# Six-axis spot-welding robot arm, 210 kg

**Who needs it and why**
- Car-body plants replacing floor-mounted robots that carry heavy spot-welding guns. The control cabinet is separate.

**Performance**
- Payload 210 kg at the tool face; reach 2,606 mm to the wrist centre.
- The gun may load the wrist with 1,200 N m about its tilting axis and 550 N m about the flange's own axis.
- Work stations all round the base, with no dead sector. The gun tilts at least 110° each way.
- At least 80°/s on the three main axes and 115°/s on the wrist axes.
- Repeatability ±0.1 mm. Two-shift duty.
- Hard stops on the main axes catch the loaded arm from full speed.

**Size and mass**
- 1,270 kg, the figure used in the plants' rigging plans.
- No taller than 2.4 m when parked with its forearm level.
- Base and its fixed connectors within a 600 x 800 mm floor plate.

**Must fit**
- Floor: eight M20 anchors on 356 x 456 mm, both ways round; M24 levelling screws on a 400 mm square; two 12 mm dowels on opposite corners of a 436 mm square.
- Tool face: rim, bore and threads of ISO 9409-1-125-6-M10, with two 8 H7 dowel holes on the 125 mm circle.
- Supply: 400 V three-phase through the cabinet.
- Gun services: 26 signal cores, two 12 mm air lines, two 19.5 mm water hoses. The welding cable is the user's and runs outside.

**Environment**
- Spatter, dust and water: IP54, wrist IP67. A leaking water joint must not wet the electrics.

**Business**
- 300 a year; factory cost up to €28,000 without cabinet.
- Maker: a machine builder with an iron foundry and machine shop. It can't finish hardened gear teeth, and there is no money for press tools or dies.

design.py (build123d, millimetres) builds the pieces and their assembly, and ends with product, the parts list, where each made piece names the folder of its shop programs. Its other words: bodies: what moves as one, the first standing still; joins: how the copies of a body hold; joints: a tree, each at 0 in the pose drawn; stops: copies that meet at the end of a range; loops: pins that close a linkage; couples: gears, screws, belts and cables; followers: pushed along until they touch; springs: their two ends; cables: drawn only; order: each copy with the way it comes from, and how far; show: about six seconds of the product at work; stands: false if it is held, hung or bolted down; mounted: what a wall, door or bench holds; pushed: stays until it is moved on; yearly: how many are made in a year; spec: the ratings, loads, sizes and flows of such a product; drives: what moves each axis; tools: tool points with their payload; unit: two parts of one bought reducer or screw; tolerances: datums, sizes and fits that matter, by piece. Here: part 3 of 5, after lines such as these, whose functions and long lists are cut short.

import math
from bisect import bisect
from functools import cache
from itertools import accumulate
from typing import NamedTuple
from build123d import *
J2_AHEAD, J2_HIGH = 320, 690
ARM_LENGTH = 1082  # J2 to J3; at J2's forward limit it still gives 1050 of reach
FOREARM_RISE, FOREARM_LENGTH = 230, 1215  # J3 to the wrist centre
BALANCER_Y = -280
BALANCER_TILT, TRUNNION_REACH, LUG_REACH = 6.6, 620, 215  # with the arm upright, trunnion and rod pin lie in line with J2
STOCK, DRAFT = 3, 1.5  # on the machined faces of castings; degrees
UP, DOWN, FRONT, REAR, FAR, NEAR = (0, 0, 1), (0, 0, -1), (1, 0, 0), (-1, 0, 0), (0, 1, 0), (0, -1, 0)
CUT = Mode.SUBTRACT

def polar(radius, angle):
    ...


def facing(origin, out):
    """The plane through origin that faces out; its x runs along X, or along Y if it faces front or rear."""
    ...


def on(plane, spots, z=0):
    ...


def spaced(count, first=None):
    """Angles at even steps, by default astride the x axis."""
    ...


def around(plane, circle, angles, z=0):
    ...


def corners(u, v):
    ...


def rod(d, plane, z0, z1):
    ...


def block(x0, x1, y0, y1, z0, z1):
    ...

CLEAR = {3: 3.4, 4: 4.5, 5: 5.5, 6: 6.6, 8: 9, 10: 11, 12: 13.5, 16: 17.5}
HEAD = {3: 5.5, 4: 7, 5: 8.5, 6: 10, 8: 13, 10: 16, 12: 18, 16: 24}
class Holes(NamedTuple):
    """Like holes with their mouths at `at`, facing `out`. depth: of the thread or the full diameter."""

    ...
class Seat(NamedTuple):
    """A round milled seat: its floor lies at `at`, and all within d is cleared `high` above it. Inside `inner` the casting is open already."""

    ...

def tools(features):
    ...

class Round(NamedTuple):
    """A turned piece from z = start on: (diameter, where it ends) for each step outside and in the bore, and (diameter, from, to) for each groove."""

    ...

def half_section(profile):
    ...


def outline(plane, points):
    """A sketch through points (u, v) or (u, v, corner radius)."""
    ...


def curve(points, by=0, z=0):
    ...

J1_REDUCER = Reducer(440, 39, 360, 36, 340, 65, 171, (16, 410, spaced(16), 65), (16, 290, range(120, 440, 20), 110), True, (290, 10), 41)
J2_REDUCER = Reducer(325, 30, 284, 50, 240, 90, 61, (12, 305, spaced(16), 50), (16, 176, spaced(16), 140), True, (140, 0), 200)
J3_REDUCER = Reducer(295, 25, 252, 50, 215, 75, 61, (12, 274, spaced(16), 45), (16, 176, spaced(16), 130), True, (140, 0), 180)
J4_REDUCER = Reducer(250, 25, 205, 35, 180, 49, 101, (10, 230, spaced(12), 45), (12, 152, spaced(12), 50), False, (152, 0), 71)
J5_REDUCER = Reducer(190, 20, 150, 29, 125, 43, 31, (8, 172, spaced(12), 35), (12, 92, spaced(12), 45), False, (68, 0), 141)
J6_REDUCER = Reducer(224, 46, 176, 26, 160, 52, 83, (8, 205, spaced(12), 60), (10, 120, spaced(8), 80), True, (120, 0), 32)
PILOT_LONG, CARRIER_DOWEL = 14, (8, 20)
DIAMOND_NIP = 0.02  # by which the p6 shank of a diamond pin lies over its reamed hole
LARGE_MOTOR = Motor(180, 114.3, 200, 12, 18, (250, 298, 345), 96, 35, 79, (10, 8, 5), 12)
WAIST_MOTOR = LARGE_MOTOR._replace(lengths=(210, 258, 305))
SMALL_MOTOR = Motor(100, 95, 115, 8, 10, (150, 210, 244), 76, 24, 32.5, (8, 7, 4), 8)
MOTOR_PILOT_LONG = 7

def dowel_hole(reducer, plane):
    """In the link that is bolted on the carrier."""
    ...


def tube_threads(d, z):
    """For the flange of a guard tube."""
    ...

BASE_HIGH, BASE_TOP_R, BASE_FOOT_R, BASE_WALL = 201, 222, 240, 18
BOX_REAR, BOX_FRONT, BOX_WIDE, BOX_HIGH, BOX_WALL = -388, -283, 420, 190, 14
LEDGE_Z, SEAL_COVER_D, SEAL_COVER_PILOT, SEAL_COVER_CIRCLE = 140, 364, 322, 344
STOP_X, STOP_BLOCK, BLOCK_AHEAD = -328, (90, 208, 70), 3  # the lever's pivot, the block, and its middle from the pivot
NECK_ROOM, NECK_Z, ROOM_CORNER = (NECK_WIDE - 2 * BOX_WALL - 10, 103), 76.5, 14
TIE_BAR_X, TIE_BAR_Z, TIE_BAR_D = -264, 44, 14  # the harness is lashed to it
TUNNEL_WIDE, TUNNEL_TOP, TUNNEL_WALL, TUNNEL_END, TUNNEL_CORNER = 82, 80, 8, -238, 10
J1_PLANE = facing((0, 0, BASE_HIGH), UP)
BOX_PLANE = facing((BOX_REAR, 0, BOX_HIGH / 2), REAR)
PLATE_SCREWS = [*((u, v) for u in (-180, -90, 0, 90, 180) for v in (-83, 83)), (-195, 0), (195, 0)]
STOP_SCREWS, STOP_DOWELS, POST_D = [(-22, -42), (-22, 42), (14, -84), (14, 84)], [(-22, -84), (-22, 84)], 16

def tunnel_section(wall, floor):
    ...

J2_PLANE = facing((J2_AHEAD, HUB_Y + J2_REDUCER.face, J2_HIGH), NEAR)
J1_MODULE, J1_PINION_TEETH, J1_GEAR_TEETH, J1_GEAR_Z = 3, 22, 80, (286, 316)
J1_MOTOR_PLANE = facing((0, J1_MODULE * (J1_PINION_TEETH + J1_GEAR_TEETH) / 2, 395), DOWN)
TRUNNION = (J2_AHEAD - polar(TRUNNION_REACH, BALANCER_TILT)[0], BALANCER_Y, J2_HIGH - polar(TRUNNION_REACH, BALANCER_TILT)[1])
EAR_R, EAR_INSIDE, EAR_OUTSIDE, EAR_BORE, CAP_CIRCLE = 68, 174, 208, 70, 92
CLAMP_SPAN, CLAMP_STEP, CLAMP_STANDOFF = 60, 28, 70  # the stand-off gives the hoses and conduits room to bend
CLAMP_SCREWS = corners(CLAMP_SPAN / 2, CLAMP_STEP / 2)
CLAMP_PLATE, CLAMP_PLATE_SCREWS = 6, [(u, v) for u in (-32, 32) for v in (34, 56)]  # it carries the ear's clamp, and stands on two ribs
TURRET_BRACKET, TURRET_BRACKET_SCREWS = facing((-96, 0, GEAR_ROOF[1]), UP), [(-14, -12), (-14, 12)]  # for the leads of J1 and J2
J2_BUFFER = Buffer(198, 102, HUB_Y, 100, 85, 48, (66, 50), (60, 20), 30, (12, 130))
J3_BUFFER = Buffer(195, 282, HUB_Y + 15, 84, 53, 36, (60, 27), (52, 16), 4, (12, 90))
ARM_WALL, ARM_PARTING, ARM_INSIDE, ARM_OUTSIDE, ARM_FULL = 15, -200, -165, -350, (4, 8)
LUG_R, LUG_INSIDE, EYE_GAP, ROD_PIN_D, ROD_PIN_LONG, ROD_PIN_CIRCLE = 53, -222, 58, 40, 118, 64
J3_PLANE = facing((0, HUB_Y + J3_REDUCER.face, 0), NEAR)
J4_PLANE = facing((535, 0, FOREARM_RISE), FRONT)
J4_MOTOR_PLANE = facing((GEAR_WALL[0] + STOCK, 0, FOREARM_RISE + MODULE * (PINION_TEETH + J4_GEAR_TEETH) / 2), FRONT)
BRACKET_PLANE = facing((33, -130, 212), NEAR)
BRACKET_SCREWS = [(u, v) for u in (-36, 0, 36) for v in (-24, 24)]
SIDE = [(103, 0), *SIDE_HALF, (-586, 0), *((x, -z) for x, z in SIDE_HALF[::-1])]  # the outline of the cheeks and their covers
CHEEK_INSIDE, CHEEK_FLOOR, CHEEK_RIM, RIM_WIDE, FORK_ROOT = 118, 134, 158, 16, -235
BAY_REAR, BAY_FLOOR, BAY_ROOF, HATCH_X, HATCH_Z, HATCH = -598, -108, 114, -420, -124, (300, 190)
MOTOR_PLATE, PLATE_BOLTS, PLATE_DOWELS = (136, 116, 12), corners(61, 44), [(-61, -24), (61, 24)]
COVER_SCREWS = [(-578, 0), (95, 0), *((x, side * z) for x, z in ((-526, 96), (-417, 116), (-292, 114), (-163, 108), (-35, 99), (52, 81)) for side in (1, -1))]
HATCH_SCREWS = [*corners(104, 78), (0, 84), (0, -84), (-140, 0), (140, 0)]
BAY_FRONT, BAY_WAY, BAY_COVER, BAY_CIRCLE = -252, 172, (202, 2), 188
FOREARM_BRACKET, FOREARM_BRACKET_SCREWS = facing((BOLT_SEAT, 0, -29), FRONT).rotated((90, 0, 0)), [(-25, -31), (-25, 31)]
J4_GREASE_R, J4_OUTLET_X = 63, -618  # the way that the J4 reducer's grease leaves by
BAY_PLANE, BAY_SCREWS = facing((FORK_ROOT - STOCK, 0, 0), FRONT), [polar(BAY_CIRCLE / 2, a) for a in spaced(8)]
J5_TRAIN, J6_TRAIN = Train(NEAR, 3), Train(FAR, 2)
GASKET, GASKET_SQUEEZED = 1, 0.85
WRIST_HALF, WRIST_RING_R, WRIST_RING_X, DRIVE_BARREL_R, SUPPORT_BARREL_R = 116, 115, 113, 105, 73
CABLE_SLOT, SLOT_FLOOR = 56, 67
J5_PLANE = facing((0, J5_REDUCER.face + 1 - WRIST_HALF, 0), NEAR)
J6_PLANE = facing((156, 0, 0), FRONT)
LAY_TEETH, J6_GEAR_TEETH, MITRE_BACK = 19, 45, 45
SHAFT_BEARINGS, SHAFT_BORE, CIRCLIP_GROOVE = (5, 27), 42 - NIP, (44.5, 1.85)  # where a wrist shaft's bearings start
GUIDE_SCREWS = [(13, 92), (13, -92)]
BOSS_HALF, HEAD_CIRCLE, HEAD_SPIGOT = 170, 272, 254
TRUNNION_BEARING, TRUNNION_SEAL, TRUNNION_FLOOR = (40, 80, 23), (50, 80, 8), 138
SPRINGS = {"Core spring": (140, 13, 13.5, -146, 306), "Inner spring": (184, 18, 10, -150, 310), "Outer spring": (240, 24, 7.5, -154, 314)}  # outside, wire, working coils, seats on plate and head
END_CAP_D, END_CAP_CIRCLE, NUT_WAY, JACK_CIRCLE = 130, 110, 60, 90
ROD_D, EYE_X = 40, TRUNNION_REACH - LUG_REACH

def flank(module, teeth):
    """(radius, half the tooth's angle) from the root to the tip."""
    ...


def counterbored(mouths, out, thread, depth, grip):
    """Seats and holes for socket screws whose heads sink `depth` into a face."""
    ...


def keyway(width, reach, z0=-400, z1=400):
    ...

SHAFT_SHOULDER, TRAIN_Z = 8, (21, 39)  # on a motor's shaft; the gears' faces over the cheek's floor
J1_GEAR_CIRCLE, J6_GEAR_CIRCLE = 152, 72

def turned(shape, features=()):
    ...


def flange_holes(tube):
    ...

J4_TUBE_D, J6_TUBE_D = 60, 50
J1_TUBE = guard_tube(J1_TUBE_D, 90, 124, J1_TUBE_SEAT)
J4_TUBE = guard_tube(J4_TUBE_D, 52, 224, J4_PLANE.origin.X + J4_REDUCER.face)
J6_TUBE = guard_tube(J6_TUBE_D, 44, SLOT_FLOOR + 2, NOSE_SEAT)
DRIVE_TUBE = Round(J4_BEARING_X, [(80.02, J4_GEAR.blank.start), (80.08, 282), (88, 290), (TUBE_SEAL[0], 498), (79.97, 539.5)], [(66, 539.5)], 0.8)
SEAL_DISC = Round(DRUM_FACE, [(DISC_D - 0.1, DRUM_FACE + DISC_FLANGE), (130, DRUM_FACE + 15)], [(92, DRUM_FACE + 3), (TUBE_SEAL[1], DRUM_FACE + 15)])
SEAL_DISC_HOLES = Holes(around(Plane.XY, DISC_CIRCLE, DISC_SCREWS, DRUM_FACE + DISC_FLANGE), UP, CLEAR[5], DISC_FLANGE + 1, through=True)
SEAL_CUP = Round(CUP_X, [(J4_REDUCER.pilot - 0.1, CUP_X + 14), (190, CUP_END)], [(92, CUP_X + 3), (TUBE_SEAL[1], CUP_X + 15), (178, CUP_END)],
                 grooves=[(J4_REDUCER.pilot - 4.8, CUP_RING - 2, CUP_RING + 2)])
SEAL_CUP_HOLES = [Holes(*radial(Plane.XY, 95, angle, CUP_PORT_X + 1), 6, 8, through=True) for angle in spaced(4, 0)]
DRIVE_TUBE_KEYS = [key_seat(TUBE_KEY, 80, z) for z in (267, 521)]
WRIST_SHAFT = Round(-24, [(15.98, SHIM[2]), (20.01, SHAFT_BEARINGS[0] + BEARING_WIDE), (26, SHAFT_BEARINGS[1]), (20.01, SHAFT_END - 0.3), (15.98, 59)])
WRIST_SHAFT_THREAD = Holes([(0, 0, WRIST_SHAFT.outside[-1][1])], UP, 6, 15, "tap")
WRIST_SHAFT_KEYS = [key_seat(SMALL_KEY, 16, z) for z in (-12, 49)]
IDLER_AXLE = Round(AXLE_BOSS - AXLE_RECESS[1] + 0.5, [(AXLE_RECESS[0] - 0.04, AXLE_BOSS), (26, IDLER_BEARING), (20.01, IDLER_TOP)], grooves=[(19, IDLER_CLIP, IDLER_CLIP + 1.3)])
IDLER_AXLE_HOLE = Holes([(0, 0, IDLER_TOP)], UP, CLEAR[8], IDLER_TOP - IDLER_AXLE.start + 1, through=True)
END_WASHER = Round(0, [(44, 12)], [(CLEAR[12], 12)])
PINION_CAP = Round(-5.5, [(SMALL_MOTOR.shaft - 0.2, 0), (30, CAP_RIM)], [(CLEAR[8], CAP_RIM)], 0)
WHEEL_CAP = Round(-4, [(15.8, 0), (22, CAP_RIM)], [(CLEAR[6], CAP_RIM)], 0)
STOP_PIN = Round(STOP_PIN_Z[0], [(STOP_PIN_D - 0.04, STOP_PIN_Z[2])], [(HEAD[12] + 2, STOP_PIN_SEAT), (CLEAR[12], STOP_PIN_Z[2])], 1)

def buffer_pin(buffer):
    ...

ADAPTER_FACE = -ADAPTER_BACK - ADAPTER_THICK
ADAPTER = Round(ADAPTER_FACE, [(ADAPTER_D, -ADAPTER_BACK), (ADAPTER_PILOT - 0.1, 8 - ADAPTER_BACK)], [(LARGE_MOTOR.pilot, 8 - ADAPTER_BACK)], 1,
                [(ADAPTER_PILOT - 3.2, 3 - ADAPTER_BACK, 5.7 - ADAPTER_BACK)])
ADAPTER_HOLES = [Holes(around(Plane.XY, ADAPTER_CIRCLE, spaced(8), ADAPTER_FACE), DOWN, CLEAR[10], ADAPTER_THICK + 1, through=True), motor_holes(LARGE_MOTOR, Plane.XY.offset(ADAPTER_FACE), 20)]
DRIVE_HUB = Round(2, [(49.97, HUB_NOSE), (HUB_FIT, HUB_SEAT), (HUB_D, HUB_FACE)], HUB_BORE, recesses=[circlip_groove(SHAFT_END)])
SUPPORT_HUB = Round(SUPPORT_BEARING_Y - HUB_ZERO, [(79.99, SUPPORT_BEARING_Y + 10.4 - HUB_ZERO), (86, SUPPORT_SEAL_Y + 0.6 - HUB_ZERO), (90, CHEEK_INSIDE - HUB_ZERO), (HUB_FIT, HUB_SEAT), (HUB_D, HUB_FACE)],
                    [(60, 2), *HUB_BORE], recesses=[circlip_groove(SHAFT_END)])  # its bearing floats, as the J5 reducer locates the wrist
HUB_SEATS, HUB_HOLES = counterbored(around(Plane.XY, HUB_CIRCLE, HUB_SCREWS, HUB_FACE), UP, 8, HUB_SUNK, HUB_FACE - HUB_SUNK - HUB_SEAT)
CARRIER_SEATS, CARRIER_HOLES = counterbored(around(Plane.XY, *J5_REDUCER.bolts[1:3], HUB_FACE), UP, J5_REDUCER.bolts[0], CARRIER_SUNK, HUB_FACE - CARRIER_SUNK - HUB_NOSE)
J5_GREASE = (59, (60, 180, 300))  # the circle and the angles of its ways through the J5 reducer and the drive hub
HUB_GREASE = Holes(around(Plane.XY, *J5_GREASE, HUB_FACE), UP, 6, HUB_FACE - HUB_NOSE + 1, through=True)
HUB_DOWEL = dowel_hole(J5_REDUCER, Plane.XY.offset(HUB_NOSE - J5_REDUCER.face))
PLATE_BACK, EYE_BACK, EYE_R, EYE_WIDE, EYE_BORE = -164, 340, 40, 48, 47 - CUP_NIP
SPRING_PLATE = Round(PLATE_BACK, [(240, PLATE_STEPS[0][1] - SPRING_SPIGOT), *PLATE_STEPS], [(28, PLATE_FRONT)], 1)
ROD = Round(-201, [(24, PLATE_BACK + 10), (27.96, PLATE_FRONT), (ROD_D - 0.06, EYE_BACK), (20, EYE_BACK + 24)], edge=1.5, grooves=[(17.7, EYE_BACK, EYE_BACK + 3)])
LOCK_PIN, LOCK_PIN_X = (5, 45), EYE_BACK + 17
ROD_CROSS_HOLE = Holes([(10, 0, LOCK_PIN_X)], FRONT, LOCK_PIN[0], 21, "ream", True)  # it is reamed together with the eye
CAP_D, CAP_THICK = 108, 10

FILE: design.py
TRUNNION_PIN = Round(TRUNNION_FLOOR + 1 - EAR_OUTSIDE, [(TRUNNION_BEARING[0] - 0.02, TRUNNION_FLOOR + TRUNNION_BEARING[2] + 0.2 - EAR_OUTSIDE), (TRUNNION_SEAL[0], BOSS_HALF + 3 - EAR_OUTSIDE),
                                                        (EAR_BORE - 0.03, 0), (CAP_D, CAP_THICK)], edge=1)
TRUNNION_HOLES = [Holes(around(Plane.XY, CAP_CIRCLE, spaced(12), CAP_THICK), UP, CLEAR[6], CAP_THICK + 1, through=True), Holes(around(Plane.XY, 36, spaced(4), CAP_THICK), UP, 6, 10, "tap"),
                  Holes([(0, 0, CAP_THICK)], UP, 7, CAP_THICK - TRUNNION_PIN.start + 1, through=True), Holes([(0, 0, CAP_THICK)], UP, 8, 12, "tap", fine=1)]
ROD_PIN = Round(2 - ROD_PIN_LONG, [(ROD_PIN_D - 0.02, 0), (78, 8)], [(0, -10), (28, 8)], 1)
ROD_PIN_PORT = Holes([(0, 0, -10)], UP, 8, 12, "tap", fine=1)
ROD_PIN_HOLES = [Holes(around(Plane.XY, ROD_PIN_CIRCLE, spaced(8), 8), UP, CLEAR[5], 9, through=True), Holes(ROD_PIN_PORT.at, UP, 7, 64), ROD_PIN_PORT,
                 Holes([(ROD_PIN_D / 2, 0, ARM_OUTSIDE - BALANCER_Y)], FRONT, 3, ROD_PIN_D / 2, through=True)]  # grease comes out between the eye's two bearings


@cache
def make_j1_guard_tube():
    return turned(J1_TUBE, [flange_holes(J1_TUBE)])


@cache
def make_j4_guard_tube():
    return turned(J4_TUBE, [flange_holes(J4_TUBE)])


@cache
def make_j6_guard_tube():
    return turned(J6_TUBE, [flange_holes(J6_TUBE)])


@cache
def make_j4_drive_tube():
    return turned(DRIVE_TUBE, DRIVE_TUBE_KEYS)


@cache
def make_j4_seal_disc():
    return turned(SEAL_DISC, [SEAL_DISC_HOLES])


@cache
def make_j4_seal_cup():
    return turned(SEAL_CUP, SEAL_CUP_HOLES)


@cache
def make_wrist_shaft():
    return turned(WRIST_SHAFT, [*WRIST_SHAFT_KEYS, WRIST_SHAFT_THREAD])


@cache
def make_idler_axle():
    return turned(IDLER_AXLE, [IDLER_AXLE_HOLE])


@cache
def make_stop_pin():
    return turned(STOP_PIN)


@cache
def make_end_washer():
    return turned(END_WASHER)


@cache
def make_pinion_cap():
    return turned(PINION_CAP)


@cache
def make_wheel_cap():
    return turned(WHEEL_CAP)


@cache
def make_buffer_pin():
    return turned(buffer_pin(J2_BUFFER))


@cache
def make_elbow_buffer_pin():
    return turned(buffer_pin(J3_BUFFER))


@cache
def make_motor_adapter():
    return turned(ADAPTER, ADAPTER_HOLES)


@cache
def make_drive_hub():
    return turned(DRIVE_HUB, [*HUB_SEATS, HUB_HOLES, *CARRIER_SEATS, CARRIER_HOLES, HUB_GREASE, HUB_DOWEL])


@cache
def make_support_hub():
    return turned(SUPPORT_HUB, [*HUB_SEATS, HUB_HOLES])


@cache
def make_spring_plate():
    return turned(SPRING_PLATE)


@cache
def make_balancer_rod():
    return turned(ROD, [ROD_CROSS_HOLE])


@cache
def make_trunnion_pin():
    return turned(TRUNNION_PIN, TRUNNION_HOLES)


@cache
def make_rod_pin():
    return turned(ROD_PIN, ROD_PIN_HOLES)


def coil_spring(name):
    outside, wire, _, plate, head = SPRINGS[name]
    return turned(Round(0, [(outside, head - plate)], [(outside - 2 * wire, head - plate)], 0))


@cache
def make_outer_spring():
    return coil_spring("Outer spring")


@cache
def make_inner_spring():
    return coil_spring("Inner spring")


@cache
def make_core_spring():
    return coil_spring("Core spring")


# ---------------------------------------------------------------- milled pieces

EYE_SEAT = Seat((0, 0, -EYE_WIDE / 2 - 1), UP, EYE_BORE, EYE_WIDE + 1, 0, 0.5)
EYE_THREAD = Holes([(EYE_BACK - EYE_X, 0, 0)], REAR, 20, 27, "tap", fine=1.5)
EYE_CROSS_HOLE = Holes([(LOCK_PIN_X - EYE_X, 0, EYE_WIDE / 2)], UP, LOCK_PIN[0], EYE_WIDE + 1, "ream", True)


@cache
def make_rod_eye():
    with BuildPart() as eye:
        with BuildSketch():
            Circle(EYE_R)
            Rectangle(EYE_X - EYE_BACK, 2 * EYE_R, align=(Align.MAX, Align.CENTER))
            fillet(vertices().group_by(Axis.X)[0], 14)
        extrude(amount=EYE_WIDE / 2, both=True)
        add(tools([EYE_SEAT, EYE_THREAD, EYE_CROSS_HOLE]), mode=CUT)
    return eye.part


# The J1 stop: the turret's pin pushes the lever on to a polyurethane pad, which gives 3 mm, and then on to the wall of a V pocket, which backs it beyond the pin.
# The pin bears the drive's peak torque unharmed (37 kN, 240 MPa). In a crash it bends at 9.4 kN m and takes 4 kJ over 25 degrees: full speed with the loaded arm upright,
# but only 80 deg/s at full stretch
LEVER_LONG, LEVER_WIDE, LEVER_THICK, LEVER_HUB, LEVER_FLOOR = 92, 30, 19, 42, 45
LEVER_SWING, LEVER_LANDS = 32, 37  # on the pad, and on the wall
PIVOT_D, PIVOT_SUNK, POST_LONG, BLOCK_SUNK = 20, 5.5, 50, 20  # the lever floats 0.5 under the head of the shoulder screw
STOP_PAD, STOP_PAD_REACH = (20, 20), 36
STOP_PADS = [Vector(STOP_PAD_REACH, side * (LEVER_WIDE + STOP_PAD[0]) / 2, LEVER_FLOOR).rotate(Axis.Z, side * LEVER_SWING) for side in (1, -1)]
POCKET_SEATS = [Seat(tuple(p), UP, d, STOP_BLOCK[2] - LEVER_FLOOR) for p, d in (((0, 0, LEVER_FLOOR), LEVER_HUB + 4), *((p, STOP_PAD[0]) for p in STOP_PADS))]
BLOCK_SEATS, BLOCK_SCREW_HOLES = counterbored(on(Plane.XY, STOP_SCREWS, STOP_BLOCK[2]), UP, 16, BLOCK_SUNK, STOP_BLOCK[2] - BLOCK_SUNK)
PIVOT_SEAT = Seat((0, 0, LEVER_FLOOR - PIVOT_SUNK), UP, PIVOT_D, PIVOT_SUNK)
BLOCK_HOLES = [BLOCK_SCREW_HOLES, Holes([PIVOT_SEAT.at], UP, 16, 26, "tap"), Holes(on(Plane.XY, STOP_DOWELS, STOP_BLOCK[2]), UP, POST_D, STOP_BLOCK[2] + 1, "ream", True)]
LEVER_HOLE = Holes([(0, 0, LEVER_THICK)], UP, PIVOT_D, LEVER_THICK + 1, "ream", True)


def lever_pocket():
    wall = LEVER_WIDE / 2
    end = Vector(130, wall).rotate(Axis.Z, LEVER_LANDS)
    return outline(Plane.XY.offset(LEVER_FLOOR), [(-wall / math.sin(math.radians(LEVER_LANDS)), 0, wall), (end.X, -end.Y), (end.X, end.Y)])


@cache
def make_stop_block():
    with BuildPart() as stop:
        with Locations((BLOCK_AHEAD, 0)):
            Box(*STOP_BLOCK, align=(Align.CENTER, Align.CENTER, Align.MIN))
        extrude(lever_pocket(), STOP_BLOCK[2], dir=UP, mode=CUT)
        add(tools(POCKET_SEATS), mode=CUT)
        add(tools([*BLOCK_SEATS, PIVOT_SEAT, *BLOCK_HOLES]), mode=CUT)
    return stop.part


def lever_outline():
    with BuildSketch() as lever:
        Circle(LEVER_HUB / 2)
        with Locations(((LEVER_LONG - LEVER_WIDE / 2) / 2, 0)):
            SlotOverall(LEVER_LONG + LEVER_WIDE / 2, LEVER_WIDE)
        fillet(vertices().filter_by_position(Axis.X, 10, 20), 6)
    return lever.sketch


@cache
def make_stop_lever():
    with BuildPart() as lever:
        extrude(lever_outline(), LEVER_THICK)
        add(LEVER_HOLE.tools(), mode=CUT)
    return lever.part


PLATE_PILOT = Seat((0, 0, MOTOR_PLATE[2] + 1), DOWN, SMALL_MOTOR.pilot, MOTOR_PLATE[2] + 1, SMALL_MOTOR.pilot - 3, 1)  # with a lead-in for the motor's O-ring
PLATE_HOLES = [Holes(on(Plane.XY, spots), DOWN, d, MOTOR_PLATE[2] + 1, kind, True) for spots, d, kind in (
    (PLATE_BOLTS, CLEAR[6], "drill"), (PLATE_DOWELS, 6, "ream"), ([polar(SMALL_MOTOR.circle / 2, a) for a in spaced(4)], SMALL_MOTOR.screw, "tap"))]


@cache
def make_motor_plate():
    with BuildPart() as plate:
        with BuildSketch():
            RectangleRounded(*MOTOR_PLATE[:2], 12)
        extrude(amount=MOTOR_PLATE[2])
        add(tools([PLATE_PILOT, *PLATE_HOLES]), mode=CUT)
    return plate.part


SEAL_COVER_THICK, SEAL_COVER_SPIGOT, SEAL_COVER_FIT = 11, 7, SEAL_COVER_PILOT - 0.16
SEAL_COVER_SEATS = [Seat((0, 0, SEAL_COVER_SPIGOT - 12), UP, 120, 12, 100, 1), Seat((0, 0, -SEAL_COVER_THICK - 0.5), UP, 106, SEAL_COVER_THICK + SEAL_COVER_SPIGOT - 11.5, 100)]
SEAL_COVER_HOLES = Holes(around(Plane.XY, SEAL_COVER_CIRCLE, spaced(8)), UP, CLEAR[8], SEAL_COVER_THICK + 1, through=True)


@cache
def make_seal_cover():
    with BuildPart() as cover:
        Cylinder(SEAL_COVER_D / 2, SEAL_COVER_THICK, align=(Align.CENTER, Align.CENTER, Align.MAX))
        Cylinder(SEAL_COVER_FIT / 2, SEAL_COVER_SPIGOT, align=(Align.CENTER, Align.CENTER, Align.MIN))
        add(tools([*SEAL_COVER_SEATS, SEAL_COVER_HOLES]), mode=CUT)
    return cover.part


CONDUIT_D, CLAMP_HALF = 42, (76, 24, 15)  # corrugated conduit NW 36, whose bore is 36.3
HOSE_D, HOSE_APART, HOSE_HALF = 19.5, 22, 12  # the two water hoses run bare behind the conduits, in clamps of their own
CLAMP_STACK = (HOSE_HALF, CLAMP_HALF[1], CLAMP_HALF[1])  # half of each pair, from the pad outward
CLAMP_LEVELS = [top - half for top, half in zip(accumulate(2 * half for half in CLAMP_STACK), CLAMP_STACK)]
CLAMP_TOP = 2 * sum(CLAMP_STACK)


def clamp_holes(high):
    return Holes([(side * CLAMP_SPAN / 2, high, CLAMP_HALF[2] / 2) for side in (1, -1)], FAR, CLEAR[6], high + 1, through=True)


def clamp_outline(high=CLAMP_HALF[1], d=CONDUIT_D, grooves=(0,)):
    with BuildSketch() as half:
        Rectangle(CLAMP_HALF[0], high, align=(Align.CENTER, Align.MIN))
        fillet(vertices().group_by(Axis.Y)[-1], 3)
        with Locations(*[(x, -0.3) for x in grooves]):  # the pair nips what it holds
            Circle(d / 2, mode=CUT)
    return half.sketch


def hose_clamp_outline():
    return clamp_outline(HOSE_HALF, HOSE_D, (-HOSE_APART / 2, HOSE_APART / 2))


@cache
def make_clamp_half():
    return flat(clamp_outline(), CLAMP_HALF[2], [clamp_holes(CLAMP_HALF[1])])


@cache
def make_hose_clamp_half():
    return flat(hose_clamp_outline(), CLAMP_HALF[2], [clamp_holes(HOSE_HALF)])


# ---------------------------------------------------------------- sheet pieces and gaskets


def pierced(face, d, spots):
    return face - [Pos(*spot) * Circle(d / 2) for spot in spots]


def flat(face, thickness, holes=()):
    with BuildPart() as sheet:
        extrude(face, thickness, dir=UP)
        if holes:
            add(tools(holes), mode=CUT)
    return sheet.part


class Bent(NamedTuple):
    """A plate with flanges folded up square on one line, at a radius of one thickness. The line is the y axis of `hinge`, and a flange's x runs up from the end of the bend."""

    thick: float
    plate: Sketch
    hinge: Location
    flanges: list


def folded(bent):
    t = bent.thick
    with BuildPart() as sheet:
        extrude(bent.plate, t, dir=UP)
        for flange in bent.flanges:
            span = flange.bounding_box()
            root = Face(Wire.make_polygon([(0, span.min.Y, 0), (0, span.max.Y, 0), (0, span.max.Y, t), (0, span.min.Y, t)]))
            add(bent.hinge * Solid.revolve(root, 90, Axis((0, 0, 2 * t), NEAR)))
            add(bent.hinge * Pos(2 * t, 0, 2 * t) * Rot(0, -90, 0) * Solid.extrude(flange.face(), (0, 0, t)))
    return sheet.part


def tab(y0, y1, long):
    return outline(Plane.XY, [(0, y0), (long, y0, 4), (long, y1, 4), (0, y1)])


# the connector plate
CONNECTOR_PLATE, BULKHEAD_THREAD = (408, 182, 6), 24
HEAVY_AT, HEAVY_SCREWS, HEAVY_CUT = [(-115, 0), (115, 0)], corners(16, 65), (35, 112)
AIR_AT, SIGNAL_AT, EARTH_AT, PLATE_WEEPS = [(74, 45), (74, 7)], [(74, -31)], (-72, 45), [(-150, 69), (150, 69)]
BATTERY_AT, BATTERY_SCREWS, BATTERY_CUT = (-68, -30), [(0, -31), (0, 31)], (35, 51)
BOARD_AT, BOARD, BOARD_SCREWS, STANDOFF = (0, -38), (70, 50, 1.6), corners(31, 21), 10
# The water plate comes off with its couplings and 250 mm of hose, so that the joints are made and checked outside the base
WATER_PLATE_AT, WATER_PLATE, WATER_WINDOW, WATER_AT, WATER_SCREWS = (0, 43), (106, 64, 3), (TUNNEL_WIDE, 56), [(-21, 0), (21, 0)], corners(47, 22)
shifted = lambda centres, spots: [(x + u, y + v) for x, y in centres for u, v in spots]
CONNECTOR_HOLES = [Holes(on(Plane.XY, spots, CONNECTOR_PLATE[2]), UP, d, CONNECTOR_PLATE[2] + 1, "tap", True) for spots, d in (
    (shifted(HEAVY_AT, HEAVY_SCREWS) + shifted([BATTERY_AT], BATTERY_SCREWS), 4), (shifted([BOARD_AT], BOARD_SCREWS), 3), ([EARTH_AT, *shifted([WATER_PLATE_AT], WATER_SCREWS)], 5))]


def connector_plate_outline():
    with BuildSketch() as plate:
        RectangleRounded(*CONNECTOR_PLATE[:2], 10)
        with Locations(*HEAVY_AT):
            RectangleRounded(*HEAVY_CUT, 2, mode=CUT)
        with Locations(BATTERY_AT):
            RectangleRounded(*BATTERY_CUT, 2, mode=CUT)
        with Locations(WATER_PLATE_AT):
            RectangleRounded(*WATER_WINDOW, TUNNEL_CORNER, mode=CUT)
    return pierced(pierced(plate.sketch, CLEAR[6], PLATE_SCREWS + PLATE_WEEPS), BULKHEAD_THREAD + 0.5, AIR_AT + SIGNAL_AT)


def water_plate_outline():
    """A leak shows at the notch in its lower edge."""
    plate = RectangleRounded(*WATER_PLATE[:2], 5) - Pos(0, WATER_PLATE[1] / 2) * RectangleRounded(16, 20, 4)
    return pierced(pierced(plate, CLEAR[5], WATER_SCREWS), BULKHEAD_THREAD + 0.5, WATER_AT)


def plate_gasket_outline():
    """With a bar that seals the tunnel's mouth from the dry room round it."""
    tunnel = lambda wall, floor: outline(Plane.XY, [(y, BOX_PLANE.origin.Z - z, *corner) for y, z, *corner in tunnel_section(wall, floor)])
    dry = RectangleRounded(BOX_WIDE - 56, 148, 14) - tunnel(TUNNEL_WALL, 0)
    return pierced(RectangleRounded(*CONNECTOR_PLATE[:2], 10) - dry - tunnel(0, 24), CLEAR[6], PLATE_SCREWS)


def seal_gasket_outline():
    return pierced(Circle(SEAL_COVER_D / 2) - Circle(SEAL_COVER_PILOT / 2 + 0.5), CLEAR[8], [polar(SEAL_COVER_CIRCLE / 2, a) for a in spaced(8)])


def cover_gasket_outline():
    return pierced(Sketch([Face(curve(SIDE, 0.5), [curve(SIDE, RIM_WIDE)])]), CLEAR[5], COVER_SCREWS)


def hatch_outline():
    """With a weep hole in its middle."""
    return pierced(RectangleRounded(*HATCH, 60) - Circle(2.5), CLEAR[5], HATCH_SCREWS)


def hatch_gasket_outline():
    return hatch_outline() - RectangleRounded(HATCH[0] - 40, HATCH[1] - 40, 40)


GROMMET_HOLE, GROMMETS = 40, [polar(60, a) for a in (40, 90, 140)]  # the fitter pierces them for the gun's leads


def bay_cover_outline():
    return pierced(pierced(Circle(BAY_COVER[0] / 2), CLEAR[5], BAY_SCREWS), GROMMET_HOLE, GROMMETS)


def bay_gasket_outline():
    return pierced(Circle(BAY_COVER[0] / 2) - Circle(BAY_WAY / 2), CLEAR[5], BAY_SCREWS)


BUNDLE_D, LASHED_APART, TURRET_LEADS_UP = 32, 80, 26  # the leads of J1 and J2 lie on top of the two bundles
LASHED_Z = TIE_BAR_Z + (TIE_BAR_D + BUNDLE_D) / 2
BUNG_THICK, BUNG_NIP = 20, 1
BUNG_X, HOSE_Z = TUNNEL_END, BOX_PLANE.origin.Z - WATER_PLATE_AT[1]


def neck_bung_outline():
    """Closed-cell foam round the two bundles and the hoses: it keeps what comes down the J1 guard tube out of the connector box."""
    bung = RectangleRounded(*(size + 2 * BUNG_NIP for size in NECK_ROOM), ROOM_CORNER + BUNG_NIP)
    bung = pierced(bung, HOSE_D - 0.5, [(y, HOSE_Z - NECK_Z) for y, _ in WATER_AT])
    return bung - [Pos(side * LASHED_APART, LASHED_Z + 9 - NECK_Z) * RectangleRounded(BUNDLE_D, BUNDLE_D + 18, 10) for side in (1, -1)]


def end_cap_outline():
    return pierced(Circle(END_CAP_D / 2), CLEAR[6], [polar(END_CAP_CIRCLE / 2, a) for a in spaced(4)])


LID_THICK = 3


@cache
def make_connector_plate():
    return flat(connector_plate_outline(), CONNECTOR_PLATE[2], CONNECTOR_HOLES)


@cache
def make_water_plate():
    return flat(water_plate_outline(), WATER_PLATE[2])


@cache
def make_plate_gasket():
    return flat(plate_gasket_outline(), GASKET)


@cache
def make_seal_cover_gasket():
    return flat(seal_gasket_outline(), GASKET)


@cache
def make_cover_gasket():
    return flat(cover_gasket_outline(), GASKET)


@cache
def make_hatch_cover():
    return flat(hatch_outline(), LID_THICK)


@cache
def make_hatch_gasket():
    return flat(hatch_gasket_outline(), GASKET)


@cache
def make_bay_cover():
    return flat(bay_cover_outline(), BAY_COVER[1])


@cache
def make_bay_gasket():
    return flat(bay_gasket_outline(), GASKET)


@cache
def make_neck_bung():
    return flat(neck_bung_outline(), BUNG_THICK)


@cache
def make_balancer_end_cap():
    return flat(end_cap_outline(), LID_THICK)


@cache
def make_battery_board():
    return flat(pierced(Rectangle(*BOARD[:2]), 3.2, BOARD_SCREWS), BOARD[2])


CLAMP_PLATE_HOLES = Holes(on(Plane.XY, CLAMP_SCREWS, CLAMP_PLATE), UP, 6, CLAMP_PLATE + 1, "tap", True)


def clamp_plate_outline():
    """The hoses come up through its fork."""
    half = [(40, -26, 6), (40, 66, 5), (25, 66, 5), (25, 30, 10)]
    return pierced(outline(Plane.XY, [*half, *((-u, v, r) for u, v, r in half[::-1])]), CLEAR[6], CLAMP_PLATE_SCREWS)


@cache
def make_clamp_plate():
    return flat(clamp_plate_outline(), CLAMP_PLATE, [CLAMP_PLATE_HOLES])


TIE_HOLES, TIED_RUNS = [(-56, 24), (-78, 30), (-101, 37)], [(-44, 58), (-78, 64), (-121, 74)]  # for the hoses and the two conduits


def conduit_bracket():
    """On the elbow's near pad: the hoses and conduits are tied to its upper edge."""
    hinge = Pos(-102, 9) * Rot(0, 0, 197)
    ends = [tuple((hinge * Pos(0, y)).position)[:2] for y in (-43, 43)]
    plate = outline(Plane.XY, [(50, -35, 6), (50, 35, 6), (-46, 35, 30), *ends])
    return Bent(LID_THICK, pierced(plate, CLEAR[6], BRACKET_SCREWS + TIE_HOLES), hinge, [tab(-43, 43, 16)])


SERVICE_AT = {"water": [(34, 19), (72, 19)], "air": [(34, -19), (72, -19)], "signal": [(110, 0)]}


def service_bracket():
    """On the far pad: it carries the user's fittings."""
    plate = outline(Plane.XY, [(-50, -40, 6), (48, -40), (48, 40), (-50, 40, 6)])
    flange = pierced(tab(-40, 40, 132), BULKHEAD_THREAD + 0.5, sum(SERVICE_AT.values(), []))
    return Bent(LID_THICK, pierced(plate, CLEAR[6], BRACKET_SCREWS), Pos(48, 0), [flange])


LEAD_TIES = {"turret": (104, 132), "forearm": (20,)}  # up each bracket's flange


def lead_bracket(link, screws, half):
    """It takes the twist and the weight of a link's motor leads, which are tied to its flange through pairs of holes."""
    back = min(u for u, _ in screws) - 7
    plate = outline(Plane.XY, [(back, -half, 5), (0, -half), (0, half), (back, half, 5)])
    flange = pierced(tab(-22, 22, LEAD_TIES[link][-1] + 10), CLEAR[5], [(u, v) for u in LEAD_TIES[link] for v in (-14, 14)])
    return Bent(LID_THICK, pierced(plate, CLEAR[5], screws), Location(), [flange])


def turret_lead_bracket():
    return lead_bracket("turret", TURRET_BRACKET_SCREWS, 22)


def forearm_lead_bracket():
    return lead_bracket("forearm", FOREARM_BRACKET_SCREWS, 38)


GUIDE_R, GUIDE_Y, GUIDE_THICK = 112, 26, 2


def cable_guide():
    """A cheek of the wrist's cable slot."""
    x, (y, z) = WRIST_RING_X - 2 * GUIDE_THICK, GUIDE_SCREWS[0]
    half = [(-GUIDE_R, GUIDE_R, GUIDE_R - 1), (x - 8, GUIDE_R, 8), (x - 6, z + 12), (x, z + 12), (x, z - 12), (x - 6, z - 12), (x - 8, 66, 4), (SLOT_FLOOR - 4, 54, 6)]
    plate = outline(Plane.XY, [*half, *((u, -v, *r) for u, v, *r in half[::-1])])
    return Bent(GUIDE_THICK, plate, Pos(x, 0), [pierced(tab(v - 12, v + 12, 17), CLEAR[5], [(GUIDE_Y - y - 2 * GUIDE_THICK, v)]) for v in (z, -z)])


@cache
def make_conduit_bracket():
    return folded(conduit_bracket())


@cache
def make_service_bracket():
    return folded(service_bracket())


@cache
def make_turret_lead_bracket():
    return folded(turret_lead_bracket())


@cache
def make_forearm_lead_bracket():
    return folded(forearm_lead_bracket())


@cache
def make_cable_guide():
    return folded(cable_guide())


RATING_PLATE, RATING_Z = (124, 58, 0.8), 116
BASE_SLOPE = math.degrees(math.atan((BASE_FOOT_R - BASE_TOP_R - 3) / (BASE_HIGH - 30 + STOCK)))
BASE_R_AT_PLATE = BASE_FOOT_R - (RATING_Z + STOCK) * math.tan(math.radians(BASE_SLOPE))
RATING_R = round(BASE_R_AT_PLATE / math.cos(math.radians(BASE_SLOPE)))


@cache
def make_rating_plate():
    """Rolled to the base's wall; its hollow side touches z = 0 along y."""
    long, high, thick = RATING_PLATE
    axis, half = Axis((0, 0, -RATING_R), FAR), math.degrees(long / 2 / (RATING_R + thick / 2))
    with BuildPart() as plate:
        with BuildSketch(Plane.YZ):
            Rectangle(high, thick, align=(Align.CENTER, Align.MIN))
        revolve(axis=axis, revolution_arc=half)
        mirror(about=Plane.YZ)
    return plate.part


# ---------------------------------------------------------------- standard parts


def prism(sides, flats, z0, z1):
    reach = flats / 2 / math.cos(math.pi / sides)
    return Solid.extrude(Face(Wire.make_polygon([(*polar(reach, a), z0) for a in spaced(sides, 0 if sides == 6 else None)])), (0, 0, z1 - z0))


@cache
def make_screw(standard, d, length):
    """ISO 4762 socket cap screw, or ISO 7380 button head."""
    r, key = d / 2, {3: 2.5, 4: 3, 5: 4, 6: 5, 8: 6, 10: 8, 12: 10, 16: 14}[d]
    if standard == "ISO7380":
        across, top, key = {5: 9.5, 6: 10.5, 8: 14}[d] / 2, 0.55 * d, key - 1
        head = [(across, 0), (across, 0.08 * d), (0.88 * across, 0.24 * d), (0.44 * d, top)]
    else:
        across, top = HEAD[d] / 2, d
        head = [(across, 0), (across, 0.9 * d), (across - 0.09 * d, d)]
    with BuildPart() as screw:
        revolve(half_section([(0, -length), (r - 0.5, -length), (r, 0.5 - length), (r, 0), *head, (0, top)]))
        add(prism(6, key, 0.45 * top, top), mode=CUT)
    return screw.part


@cache
def make_headless_screw(d, length):
    """A set screw or a DIN 906 plug, from z = 0 down."""
    with BuildPart() as screw:
        revolve(half_section(Round(-length, [(d, 0)]).profile()))
        add(prism(6, d / 2, -0.45 * d, 0), mode=CUT)
    return screw.part


@cache
def make_nut(d, flats, high):
    with BuildPart() as nut:
        add(prism(6, flats, 0, high))
        revolve(half_section([(d / 2, 0), (flats / 2, 0), (0.6 * flats, 0.05 * flats), (0.6 * flats, high - 0.05 * flats), (flats / 2, high), (d / 2, high)]), mode=Mode.INTERSECT)
    return nut.part


@cache
def make_ring(bore, outside, high, edge=0.3):
    """A washer, bush, dowel or bearing ring that stands on z = 0."""
    return turned(Round(0, [(outside, high)], [(bore, high)], edge))


@cache
def make_diamond_pin(pin_size, diamond):
    """Its round shank lies below z = 0; its head bears on two lands, toward +y and -y."""
    shank, half, head, land, side = (size / 2 for size in (pin_size[0] + DIAMOND_NIP, pin_size[1], *diamond))
    lead, tip = pin_size[0] / 10, side * math.sqrt(head**2 - land**2) / (side - land)
    with BuildPart() as pin:
        revolve(half_section([(0, 0), (head, 0), (head, half - lead), (head - lead, half), (0, half)]))
        with BuildSketch():
            Polygon((side, 0), (0, tip), (-side, 0), (0, -tip), align=None)
        extrude(amount=half, mode=Mode.INTERSECT)
        revolve(half_section([(0, -half), (shank - lead, -half), (shank, lead - half), (shank, 0), (0, 0)]))
    return pin.part


@cache
def make_o_ring(bore, cord):
    with BuildPart() as ring:
        Torus((bore + cord) / 2, cord / 2)
    return ring.part

@cache
def make_shaft_seal(bore, outside, wide):
    """Type A: its back stands on z = 0, and a garter spring presses its lip on the shaft."""
    r, room = bore / 2, (outside - bore) / 2
    ring = [(0.93, 0), (1, 0.1), (1, 0.9), (0.93, 1), (0.76, 1), (0.72, 0.95), (0.72, 0.28)]
    lip = [(0.3, 0.28), (0.25, 0.42), (0.3, 0.56), (0.3, 0.76), (0.36, 0.8), (0.36, 0.88), (0.3, 0.95), (0.23, 0.95), (0, 0.72), (0.205, 0.28), (0.22, 0)]
    with BuildPart() as seal:
        with BuildSketch(Plane.XZ):
            with BuildLine():
                Polyline(*[(r + a * room, b * wide) for a, b in ring], *[(r + a * wide, b * wide) for a, b in lip], close=True)
            make_face()
            with Locations((r + 0.34 * wide, 0.66 * wide)):
                Circle(0.07 * wide)
        revolve(axis=Axis.Z)
    return seal.part


@cache
def make_bore_circlip():
    """DIN 472 42 x 1.75"""
    outer, lug, band, hole, gap = CIRCLIP_GROOVE[0] / 2, 5.9, 4.1, 2.5, 7.1
    reach, across = outer - lug + hole, gap / 2 + hole
    turn = math.asin(across / reach)
    with BuildPart() as ring:
        with BuildSketch() as clip:
            Circle(outer + band)
            with Locations((0, -0.2 * band)):
                Circle(outer - 0.8 * band, mode=CUT)
            with Locations(Rot(0, 0, math.degrees(turn)) * Pos(-gap / 4, -outer)):
                Rectangle(2 * hole + gap / 2, 2 * lug)
            mirror(about=Plane.YZ)
            Circle(outer, mode=Mode.INTERSECT)
            Rectangle(gap, 2 * outer, align=(Align.CENTER, Align.MAX), mode=CUT)
            fillet(clip.vertices(), 0.2 * band)
            with Locations(*[(side * across, -reach * math.cos(turn)) for side in (-1, 1)]):
                Circle(hole / 2, mode=CUT)
        extrude(amount=1.75)
    return ring.part


@cache
def make_shaft_circlip():
    """DIN 471 20 x 1.2"""
    inner, lug, band, hole, gap = 9.5, 4, 2.6, 2, 3.6
    across = (gap + lug) / 2
    with BuildPart() as ring:
        with BuildSketch() as clip:
            with Locations((0, 0.2 * band)):
                Circle(inner + 0.8 * band)
            with Locations((-across, -0.6 * inner), (across, -0.6 * inner)):
                Rectangle(lug, inner + lug, align=(Align.CENTER, Align.MAX))
            Circle(inner + lug, mode=Mode.INTERSECT)
            Circle(inner, mode=CUT)
            Rectangle(gap, inner + 2 * lug, align=(Align.CENTER, Align.MAX), mode=CUT)
            fillet(clip.vertices(), 0.15 * band)
            with Locations(*[(side * across, -math.sqrt((inner + lug - hole) ** 2 - across**2)) for side in (-1, 1)]):
                Circle(hole / 2, mode=CUT)
        extrude(amount=1.2)
    return ring.part


@cache
def make_key(width, high, length, _):
    with BuildPart() as key:
        with BuildSketch():
            SlotOverall(length, width)
        extrude(amount=high)
        chamfer(key.edges().filter_by(Axis.Z, reverse=True), 0.3)
    return key.part


EYE_BEARING, NEEDLE_SEAL = (40, 47, 18, 2.5), 2.5  # bore, outside, length, needle; it has a lip seal in its outer end


@cache
def make_needle_cup(bore, outside, high, needle):
    with BuildPart() as cup:
        Cylinder(outside / 2, high)
        fillet(cup.edges().filter_by(GeomType.CIRCLE), 0.8)
        Cylinder(outside / 2 - 1, high - 2, mode=CUT)
        Cylinder(bore / 2 + 0.2 * needle, high, mode=CUT)
    return Pos(0, 0, high / 2) * cup.part


@cache
def make_needles(bore, _, high, needle, count):
    middle, room = (bore + needle) / 2, high - 2 - NEEDLE_SEAL
    with BuildPart() as needles:
        Cylinder(middle + 0.25 * needle, room - 0.2)
        Cylinder(middle - 0.2 * needle, room, mode=CUT)
        with PolarLocations(middle, count):
            Cylinder(needle / 2 - 0.01, room - 0.4 * needle - 0.6)
    return Pos(0, 0, 1 + room / 2) * needles.part


@cache
def make_needle_seal(bore, outside, high, _):
    back, face, lip = high - 1 - NEEDLE_SEAL, high - 1, bore / 2 - 0.35
    with BuildPart() as seal:
        revolve(half_section([(outside / 2 - 1, back), (outside / 2 - 1, face), (lip, face), (lip, face - 0.6), (bore / 2 + 1.2, back)]))
    return seal.part


@cache
def make_grommet():
    """Blind, in a panel from z = 0 down."""
    r, panel = GROMMET_HOLE / 2, -BAY_COVER[1]
    with BuildPart() as grommet:
        revolve(half_section([(0, 2.2), (r + 3, 2.2), (r + 4, 1.2), (r + 4, 0), (r, 0), (r, panel), (r + 4, panel), (r + 4, panel - 1.2), (r + 3, panel - 2.2), (16, panel - 2.2), (16, 1.4), (0, 1.4)]))
    return grommet.part


@cache
def make_shoulder_screw():
    with BuildPart() as screw:
        revolve(half_section(Round(-22, [(16, 0), (PIVOT_D - 0.04, 25), (30, 39)]).profile()))
        add(prism(6, 10, 31, 39), mode=CUT)
    return screw.part


@cache
def make_standoff():
    with BuildPart() as post:
        revolve(half_section([(0, -6), (1.2, -6), (1.5, -5.7), (1.5, -0.75), (1.175, -0.75), (1.175, 0), (2.8, 0), (3.24, 0.44), (3.24, STANDOFF - 0.44), (2.8, STANDOFF), (1.5, STANDOFF), (1.5, STANDOFF - 6), (0, STANDOFF - 6)]))
        add(prism(6, 5.5, -6, STANDOFF).rotate(Axis.Z, 30), mode=Mode.INTERSECT)
    return post.part


MITRE_MODULE, MITRE_TEETH, MITRE_HUB, MITRE_SCREW_Z = 2.5, 20, 34, 38


@cache
def make_mitre_gear():
    """Its cone's apex is the origin, and its first tooth and its keyway lie toward x."""
    cone, toe = MITRE_MODULE * MITRE_TEETH / math.sqrt(2), 0.72
    along, up = Vector(1, 0, 1).normalized(), Vector(1, 0, -1).normalized()
    side = [Vector(polar(r, a - 0.06)) for r, a in flank(MITRE_MODULE, MITRE_TEETH * math.sqrt(2))]
    side = [side[0] - Vector(1, 0), *side[-5:]]

    def section(scale):
        left, right = ([(along * cone + up * (p.X - cone) + Vector(0, way * p.Y, 0)) * scale for p in side] for way in (1, -1))
        return Wire([Edge.make_line(left[0], left[1]), Edge.make_spline(left[1:]), Edge.make_line(left[-1], right[-1]), Edge.make_spline(right[:0:-1]), Edge.make_line(right[1], right[0]), Edge.make_line(right[0], left[0])])

    root = along * cone - up * 1.3 * MITRE_MODULE
    tooth = Solid.make_loft([section(toe + 0.01), section(0.99)], ruled=True)
    with BuildPart() as gear:
        revolve(half_section([(8, MITRE_BACK - 24), (root.X * toe - 1, MITRE_BACK - 24), (root.X * toe, root.Z * toe), (root.X, root.Z), (MITRE_HUB / 2, root.Z + root.X - MITRE_HUB / 2), (MITRE_HUB / 2, MITRE_BACK), (8, MITRE_BACK)]))
        add([tooth.rotate(Axis.Z, angle) for angle in spaced(MITRE_TEETH, 0)])
        add([keyway(5, 10.3), rod(5, facing((0, 0, MITRE_SCREW_Z), FAR), 0, 20)], mode=CUT)
    return gear.part


# ---------------------------------------------------------------- connectors and fittings

BULKHEADS = {"water": (13, 20, 42), "air": (9, 22, 30), "signal": (0, 27, 34)}  # bore, then diameter and length outside
BULKHEAD_INSIDE, HEAVY_INSIDE, BATTERY_INSIDE = 22, 20, 54


@cache
def make_bulkhead(kind):
    bore, across, long = BULKHEADS[kind]
    with BuildPart() as fitting:
        revolve(half_section(Round(-BULKHEAD_INSIDE, [(BULKHEAD_THREAD, 1), (across - 3, 12), (across, long)], [(bore, long - 12), (across - 5, long)], 1).profile()))
        add(make_nut(BULKHEAD_THREAD - 6, 30, 7))
    return fitting.part


@cache
def make_heavy_connector():
    """A size 24B bulkhead housing with its insert and two locking levers."""
    with BuildPart() as housing:
        for wide, long, z0, z1 in ((43, 140, 0, 5), (37, 118, 5, 28), (HEAVY_CUT[0] - 1, HEAVY_CUT[1] - 1, -HEAVY_INSIDE, 0)):
            with BuildSketch(Plane.XY.offset(z0)):
                RectangleRounded(wide, long, 3)
            extrude(amount=z1 - z0)
        add([block(-22, 22, y - 7, y + 7, 14, 38) for y in (-50, 50)])
        add([block(-14, 14, -53, 53, 12, 40), *(rod(CLEAR[4], Plane(p), -1, 6) for p in HEAVY_SCREWS)], mode=CUT)
    return housing.part


@cache
def make_battery_pack():
    with BuildPart() as pack:
        for wide, long, z0, z1 in ((42, 72, 0, 5), (36, 52, 5, 16), (BATTERY_CUT[0] - 1, BATTERY_CUT[1] - 1, -BATTERY_INSIDE, 0)):
            with BuildSketch(Plane.XY.offset(z0)):
                RectangleRounded(wide, long, 4)
            extrude(amount=z1 - z0)
        add([rod(CLEAR[4], Plane(p), -1, 6) for p in BATTERY_SCREWS], mode=CUT)
    return pack.part


# ---------------------------------------------------------------- servo motors, as sold

SOCKET_HIGH = 12


class Plug(NamedTuple):
    """A motor's plug, from its socket's face. An angled one turns toward x at `high`, and swivels."""

    thread: int
    d: float
    long: float
    high: float

    def outlet(self, angled):
        """Where its lead leaves, and the way into the plug from there."""
        return ((self.long - self.high, 0, self.high), REAR) if angled else ((0, 0, self.long), DOWN)


PLUGS, PLUG_NUT = {"power": Plug(23, 26, 68, 26), "encoder": Plug(17, 21, 52, 20)}, 8


def socket_spots(motor):
    """Where the power and the encoder leads leave toward +x: from the end cap of a large motor, and from a flat on the brake of a small one."""
    reach = motor.cap / 2 + SOCKET_HIGH
    if motor == SMALL_MOTOR:
        return [Vector(reach, 10, -motor.lengths[0] - z) for z in (15, 46)]
    return [Vector(reach, side * motor.cap / 5, -(motor.lengths[1] + motor.lengths[2]) / 2) for side in (1, -1)]


def sockets(motor):
    return [rod(plug.thread, facing(spot, FRONT), -SOCKET_HIGH - 2, 0) for plug, spot in zip(PLUGS.values(), socket_spots(motor))]


@cache
def make_plug(kind, angled):
    plug = PLUGS[kind]
    end, barrel = plug.outlet(angled)[0], plug.d - 3
    top = plug.high + barrel / 2 + 1 if angled else plug.long - 12
    with BuildPart() as body:
        revolve(half_section(Round(-PLUG_NUT, [(plug.d, PLUG_NUT), (barrel, top)], [(plug.thread, 0), (0, top)]).profile()))
        add(rod(barrel - 2, facing(end, FRONT if angled else UP), -end[0] if angled else -13, 0))
    return body.part


@cache
def make_motor_housing(motor):
    pilot, root = motor.pilot - 0.03, motor.pilot - 3.2
    with BuildPart() as housing:
        with BuildSketch():
            RectangleRounded(motor.frame, motor.frame, motor.frame / 14)
            with PolarLocations(motor.circle / 2, 4, 45):
                Circle(CLEAR[motor.screw] / 2, mode=CUT)
        extrude(amount=-motor.flange)
        revolve(half_section(Round(0, [(pilot, 2.4), (root, 5.1), (pilot, MOTOR_PILOT_LONG)], edge=0.4).profile()))
        add(prism(8, motor.frame - 1, -motor.lengths[0], -motor.flange))
        add([rod(motor.frame - 14, Plane.XY, -motor.lengths[0], -motor.flange - 14), rod(motor.shaft + 10.06, Plane.XY, -60, 10)], mode=CUT)
    return housing.part


@cache
def make_motor_stator(motor):
    end = -motor.flange - 14
    return turned(Round(12 - motor.lengths[0], [(motor.frame - 14, end)], [(0.55 * motor.frame, end)], 2))


@cache
def make_motor_rotor(motor):
    width, high, depth = motor.key
    steps = [(12, -motor.lengths[1]), (motor.shaft, 20 - motor.lengths[0]), (0.55 * motor.frame - 1, -motor.flange - 22), (motor.shaft + 10, SHAFT_SHOULDER), (motor.shaft - 0.02, motor.shaft_long)]
    with BuildPart() as rotor:
        revolve(half_section(Round(-motor.lengths[1] - 14, steps, [(0, motor.shaft_long - 2.5 * motor.tapped), (motor.tapped, motor.shaft_long)]).profile()))
        with BuildSketch(Plane.YZ.offset(motor.shaft / 2 - depth)):
            with Locations((0, (SHAFT_SHOULDER + motor.shaft_long) / 2)):
                SlotOverall(motor.shaft_long - SHAFT_SHOULDER - 4, width - 0.02, rotation=90)
        extrude(amount=high)
    return rotor.part


@cache
def make_motor_brake(motor):
    with BuildPart() as brake:
        add(prism(8, motor.frame - 1, -motor.lengths[1], -motor.lengths[0]))
        chamfer(brake.edges().group_by(Axis.Z)[0], 1.5)
        add(rod(motor.shaft + 0.06, Plane.XY, -400, 0), mode=CUT)
        if motor == SMALL_MOTOR:
            add(block(motor.cap / 2, motor.frame, -motor.frame, motor.frame, -400, -motor.lengths[0] - 2), mode=CUT)
            add(sockets(motor))
    return brake.part


@cache
def make_motor_encoder(motor):
    with BuildPart() as encoder:
        with BuildSketch(Plane.XY.offset(-motor.lengths[1])):
            RectangleRounded(motor.cap, motor.cap, 10)
        extrude(amount=motor.lengths[1] - motor.lengths[2])
        fillet(encoder.edges().group_by(Axis.Z)[0], 4)
        if motor != SMALL_MOTOR:
            add(sockets(motor))
        add(rod(motor.shaft + 2, Plane.XY, -motor.lengths[1] - 16, 0), mode=CUT)
    return encoder.part


# ---------------------------------------------------------------- cycloidal reducers, as sold

RACE, RACE_WIDE = 8, 13  # the section of a main bearing
COLLAR = (6, 11)
MOTOR_INPUT = (Round(ADAPTER_FACE + SHAFT_SHOULDER, [(60, 40)], [(LARGE_MOTOR.shaft, -27), (14, 40)]), keyway(10, 20.8, -120, -27), None)
INPUTS = {  # the input shaft, its keyway and its tapped holes
    J1_REDUCER: (Round(-30, [(170, J1_GEAR_Z[0] - BASE_HIGH), (129.97, 93)], [(110, 93)]), None, Holes(around(Plane.XY, J1_GEAR_CIRCLE, spaced(8), J1_GEAR_Z[0] - BASE_HIGH), UP, 8, 16, "tap")),
    J2_REDUCER: MOTOR_INPUT,
    J3_REDUCER: MOTOR_INPUT,
    J4_REDUCER: (Round(-J4_REDUCER.back, [(100, 25)], [(80, 5), (66, 25)]), keyway(8, 43.3, -40, 5), None),
    J5_REDUCER: (Round(-22, [(30, 36)], [(6, 12), (16, 36)]), keyway(5, 10.3, 12, 40), None),
    J6_REDUCER: (Round(-46, [(59.97, -42), (82, 34)], [(54, 34)]), None, Holes(around(Plane.XY, J6_GEAR_CIRCLE, spaced(8), -42), DOWN, 4, 12, "tap")),
}
CARRIER_MOUTHS = {J4_REDUCER: (J4_TUBE_D, 14), J5_REDUCER: (50, 5), J6_REDUCER: (J6_TUBE_D, 14)}  # for a guard tube or a hub's pilot
BACK_COVERS = {J5_REDUCER: 6}  # a case that turns has a cover at its back
GREASE_WAYS = {J4_REDUCER: (2 * J4_GREASE_R, [270]), J5_REDUCER: J5_GREASE}


def grease_ways(reducer, top):
    return [Holes(around(Plane.XY, *GREASE_WAYS[reducer], top), UP, 6, top + reducer.back + 1, through=True)] if reducer in GREASE_WAYS else []


def case_front(reducer):
    return max(reducer.flange, reducer.face - 8)


def carrier_back(reducer):
    return min(reducer.carrier - 2, reducer.pilot - 26)


def bolt_seat(reducer):
    """Where the heads of a carrier's through bolts bear."""
    thread, _, _, length = reducer.bolts
    return reducer.face + 2 * thread - 8 - length


def carrier_threads(reducer):
    """For the link's bolts, unless they go right through, and for a guard tube."""
    thread, circle, angles, _ = reducer.bolts
    rows = [] if reducer.through else [Holes(around(Plane.XY, circle, angles, reducer.face), UP, thread, 2.2 * thread, "tap")]
    if reducer in (J4_REDUCER, J6_REDUCER):
        rows.append(tube_threads(CARRIER_MOUTHS[reducer][0], reducer.face))
    return rows


@cache
def make_reducer_case(reducer):
    thread, circle, angles, _ = reducer.screws
    pilot, front, race = reducer.pilot - 0.04, case_front(reducer), reducer.carrier + 2 * RACE
    outside = [(reducer.pilot - 12, -PILOT_LONG), (pilot, -9), (reducer.pilot - 4.8, -5), (pilot, 0), (reducer.across, reducer.flange), *[(circle - HEAD[thread] - 2, front)] * (front > reducer.flange)]
    cover = [(0, BACK_COVERS[reducer] - reducer.back)] if reducer in BACK_COVERS else []
    bore = [*cover, (carrier_back(reducer) + 1, 2), (race, 2 + RACE_WIDE), (reducer.carrier + 1, front - RACE_WIDE), (race, front)]
    holes = Holes(around(Plane.XY, circle, angles, reducer.flange), UP, CLEAR[thread], reducer.flange + 1, through=True)
    return turned(Round(-reducer.back, outside, bore, 0.6), [holes, *(grease_ways(reducer, 0) if cover else [])])


@cache
def make_reducer_carrier(reducer):
    thread, circle, angles, _ = reducer.bolts
    mouth, deep = CARRIER_MOUTHS.get(reducer, (0, 0))
    bore = [(reducer.bore, reducer.face - deep), *[(mouth, reducer.face)] * (deep > 0)]
    features = [*carrier_threads(reducer), *grease_ways(reducer, reducer.face), dowel_hole(reducer, Plane.XY)._replace(out=UP, depth=CARRIER_DOWEL[1] / 2)]
    if reducer.through:
        seats, holes = counterbored(around(Plane.XY, circle, angles, -reducer.back), DOWN, thread, reducer.back + bolt_seat(reducer), reducer.face - bolt_seat(reducer))
        features += [*seats, holes]
    start = BACK_COVERS.get(reducer, -1) + 1 - reducer.back
    recesses = [] if INPUTS[reducer] is MOTOR_INPUT else [(reducer.bore + 6.06, COLLAR[0] - 0.05, COLLAR[1] + 0.05)]
    return turned(Round(start, [(carrier_back(reducer), 2.5), (reducer.carrier - 0.04, reducer.face)], bore, 0.6, recesses=recesses), features)


@cache
def make_reducer_input(reducer):
    shaft, slot, holes = INPUTS[reducer]
    with BuildPart() as gear:
        revolve(half_section(shaft.profile()))
        if INPUTS[reducer] is not MOTOR_INPUT:
            revolve(half_section(Round(COLLAR[0], [(reducer.bore + 6, COLLAR[1])], [(reducer.bore - 2, COLLAR[1])], 0).profile()))
        add(slot or holes.tools(), mode=CUT)
    return gear.part


@cache
def make_main_bearing(reducer):
    return make_ring(reducer.carrier, reducer.carrier + 2 * RACE, RACE_WIDE)


# ---------------------------------------------------------------- where each copy sits, in the order of assembly

HOME, FLIP = Location(), Rot(180, 0, 0)
SHOULDER = Pos(J2_AHEAD, 0, J2_HIGH)
ELBOW = SHOULDER * Pos(0, 0, ARM_LENGTH)
WRIST = ELBOW * Pos(FOREARM_LENGTH, 0, FOREARM_RISE)
BALANCER = Pos(*TRUNNION) * Rot(0, -BALANCER_TILT, 0)
ALONG_X = Plane.YZ.location
J1_AT, J2_AT, J3_AT, J4_AT = J1_PLANE.location, J2_PLANE.location, ELBOW * J3_PLANE.location, ELBOW * J4_PLANE.location
J5_AT, J6_AT = WRIST * J5_PLANE.location, WRIST * J6_PLANE.location
MOTOR_AT = {1: J1_MOTOR_PLANE.location, 2: J2_AT * Pos(0, 0, ADAPTER_FACE), 3: J3_AT * Pos(0, 0, ADAPTER_FACE), 4: ELBOW * J4_MOTOR_PLANE.location,
            5: WRIST * J5_TRAIN.planes[-1].location, 6: WRIST * J6_TRAIN.planes[-1].location}
SOCKETS_TOWARD = {1: 180, 2: 180, 3: 90, 4: 0, 5: -90, 6: 90}  # those of J5 and J6 face the hatch
BRAKE_TURN = {5: -45}  # J5 lies too near the hatch, so its brake, which has the sockets, is ordered an eighth of a turn to the rear
PLUG_TURNS = {5: (165, 150), 6: (0, 20)}  # of the angled plugs; the others are straight
MOTORS = dict(enumerate([("Waist motor", WAIST_MOTOR), *[("Large motor", LARGE_MOTOR)] * 2, *[("Small motor", SMALL_MOTOR)] * 3], 1))
REDUCERS = dict(enumerate((J1_REDUCER, J2_REDUCER, J3_REDUCER, J4_REDUCER, J5_REDUCER, J6_REDUCER), 1))
PANEL = BOX_PLANE.offset(GASKET_SQUEEZED).location
PANEL_FACE = PANEL * Pos(0, 0, CONNECTOR_PLATE[2])
EARTH_STUD = PANEL * Pos(*EARTH_AT) * FLIP
BOARD_PLACE = PANEL * Pos(*BOARD_AT, -STANDOFF) * FLIP
BRACKET_AT = ELBOW * BRACKET_PLANE.location
SERVICE = ELBOW * facing((BRACKET_PLANE.origin.X, -BRACKET_PLANE.origin.Y, BRACKET_PLANE.origin.Z), FAR).location
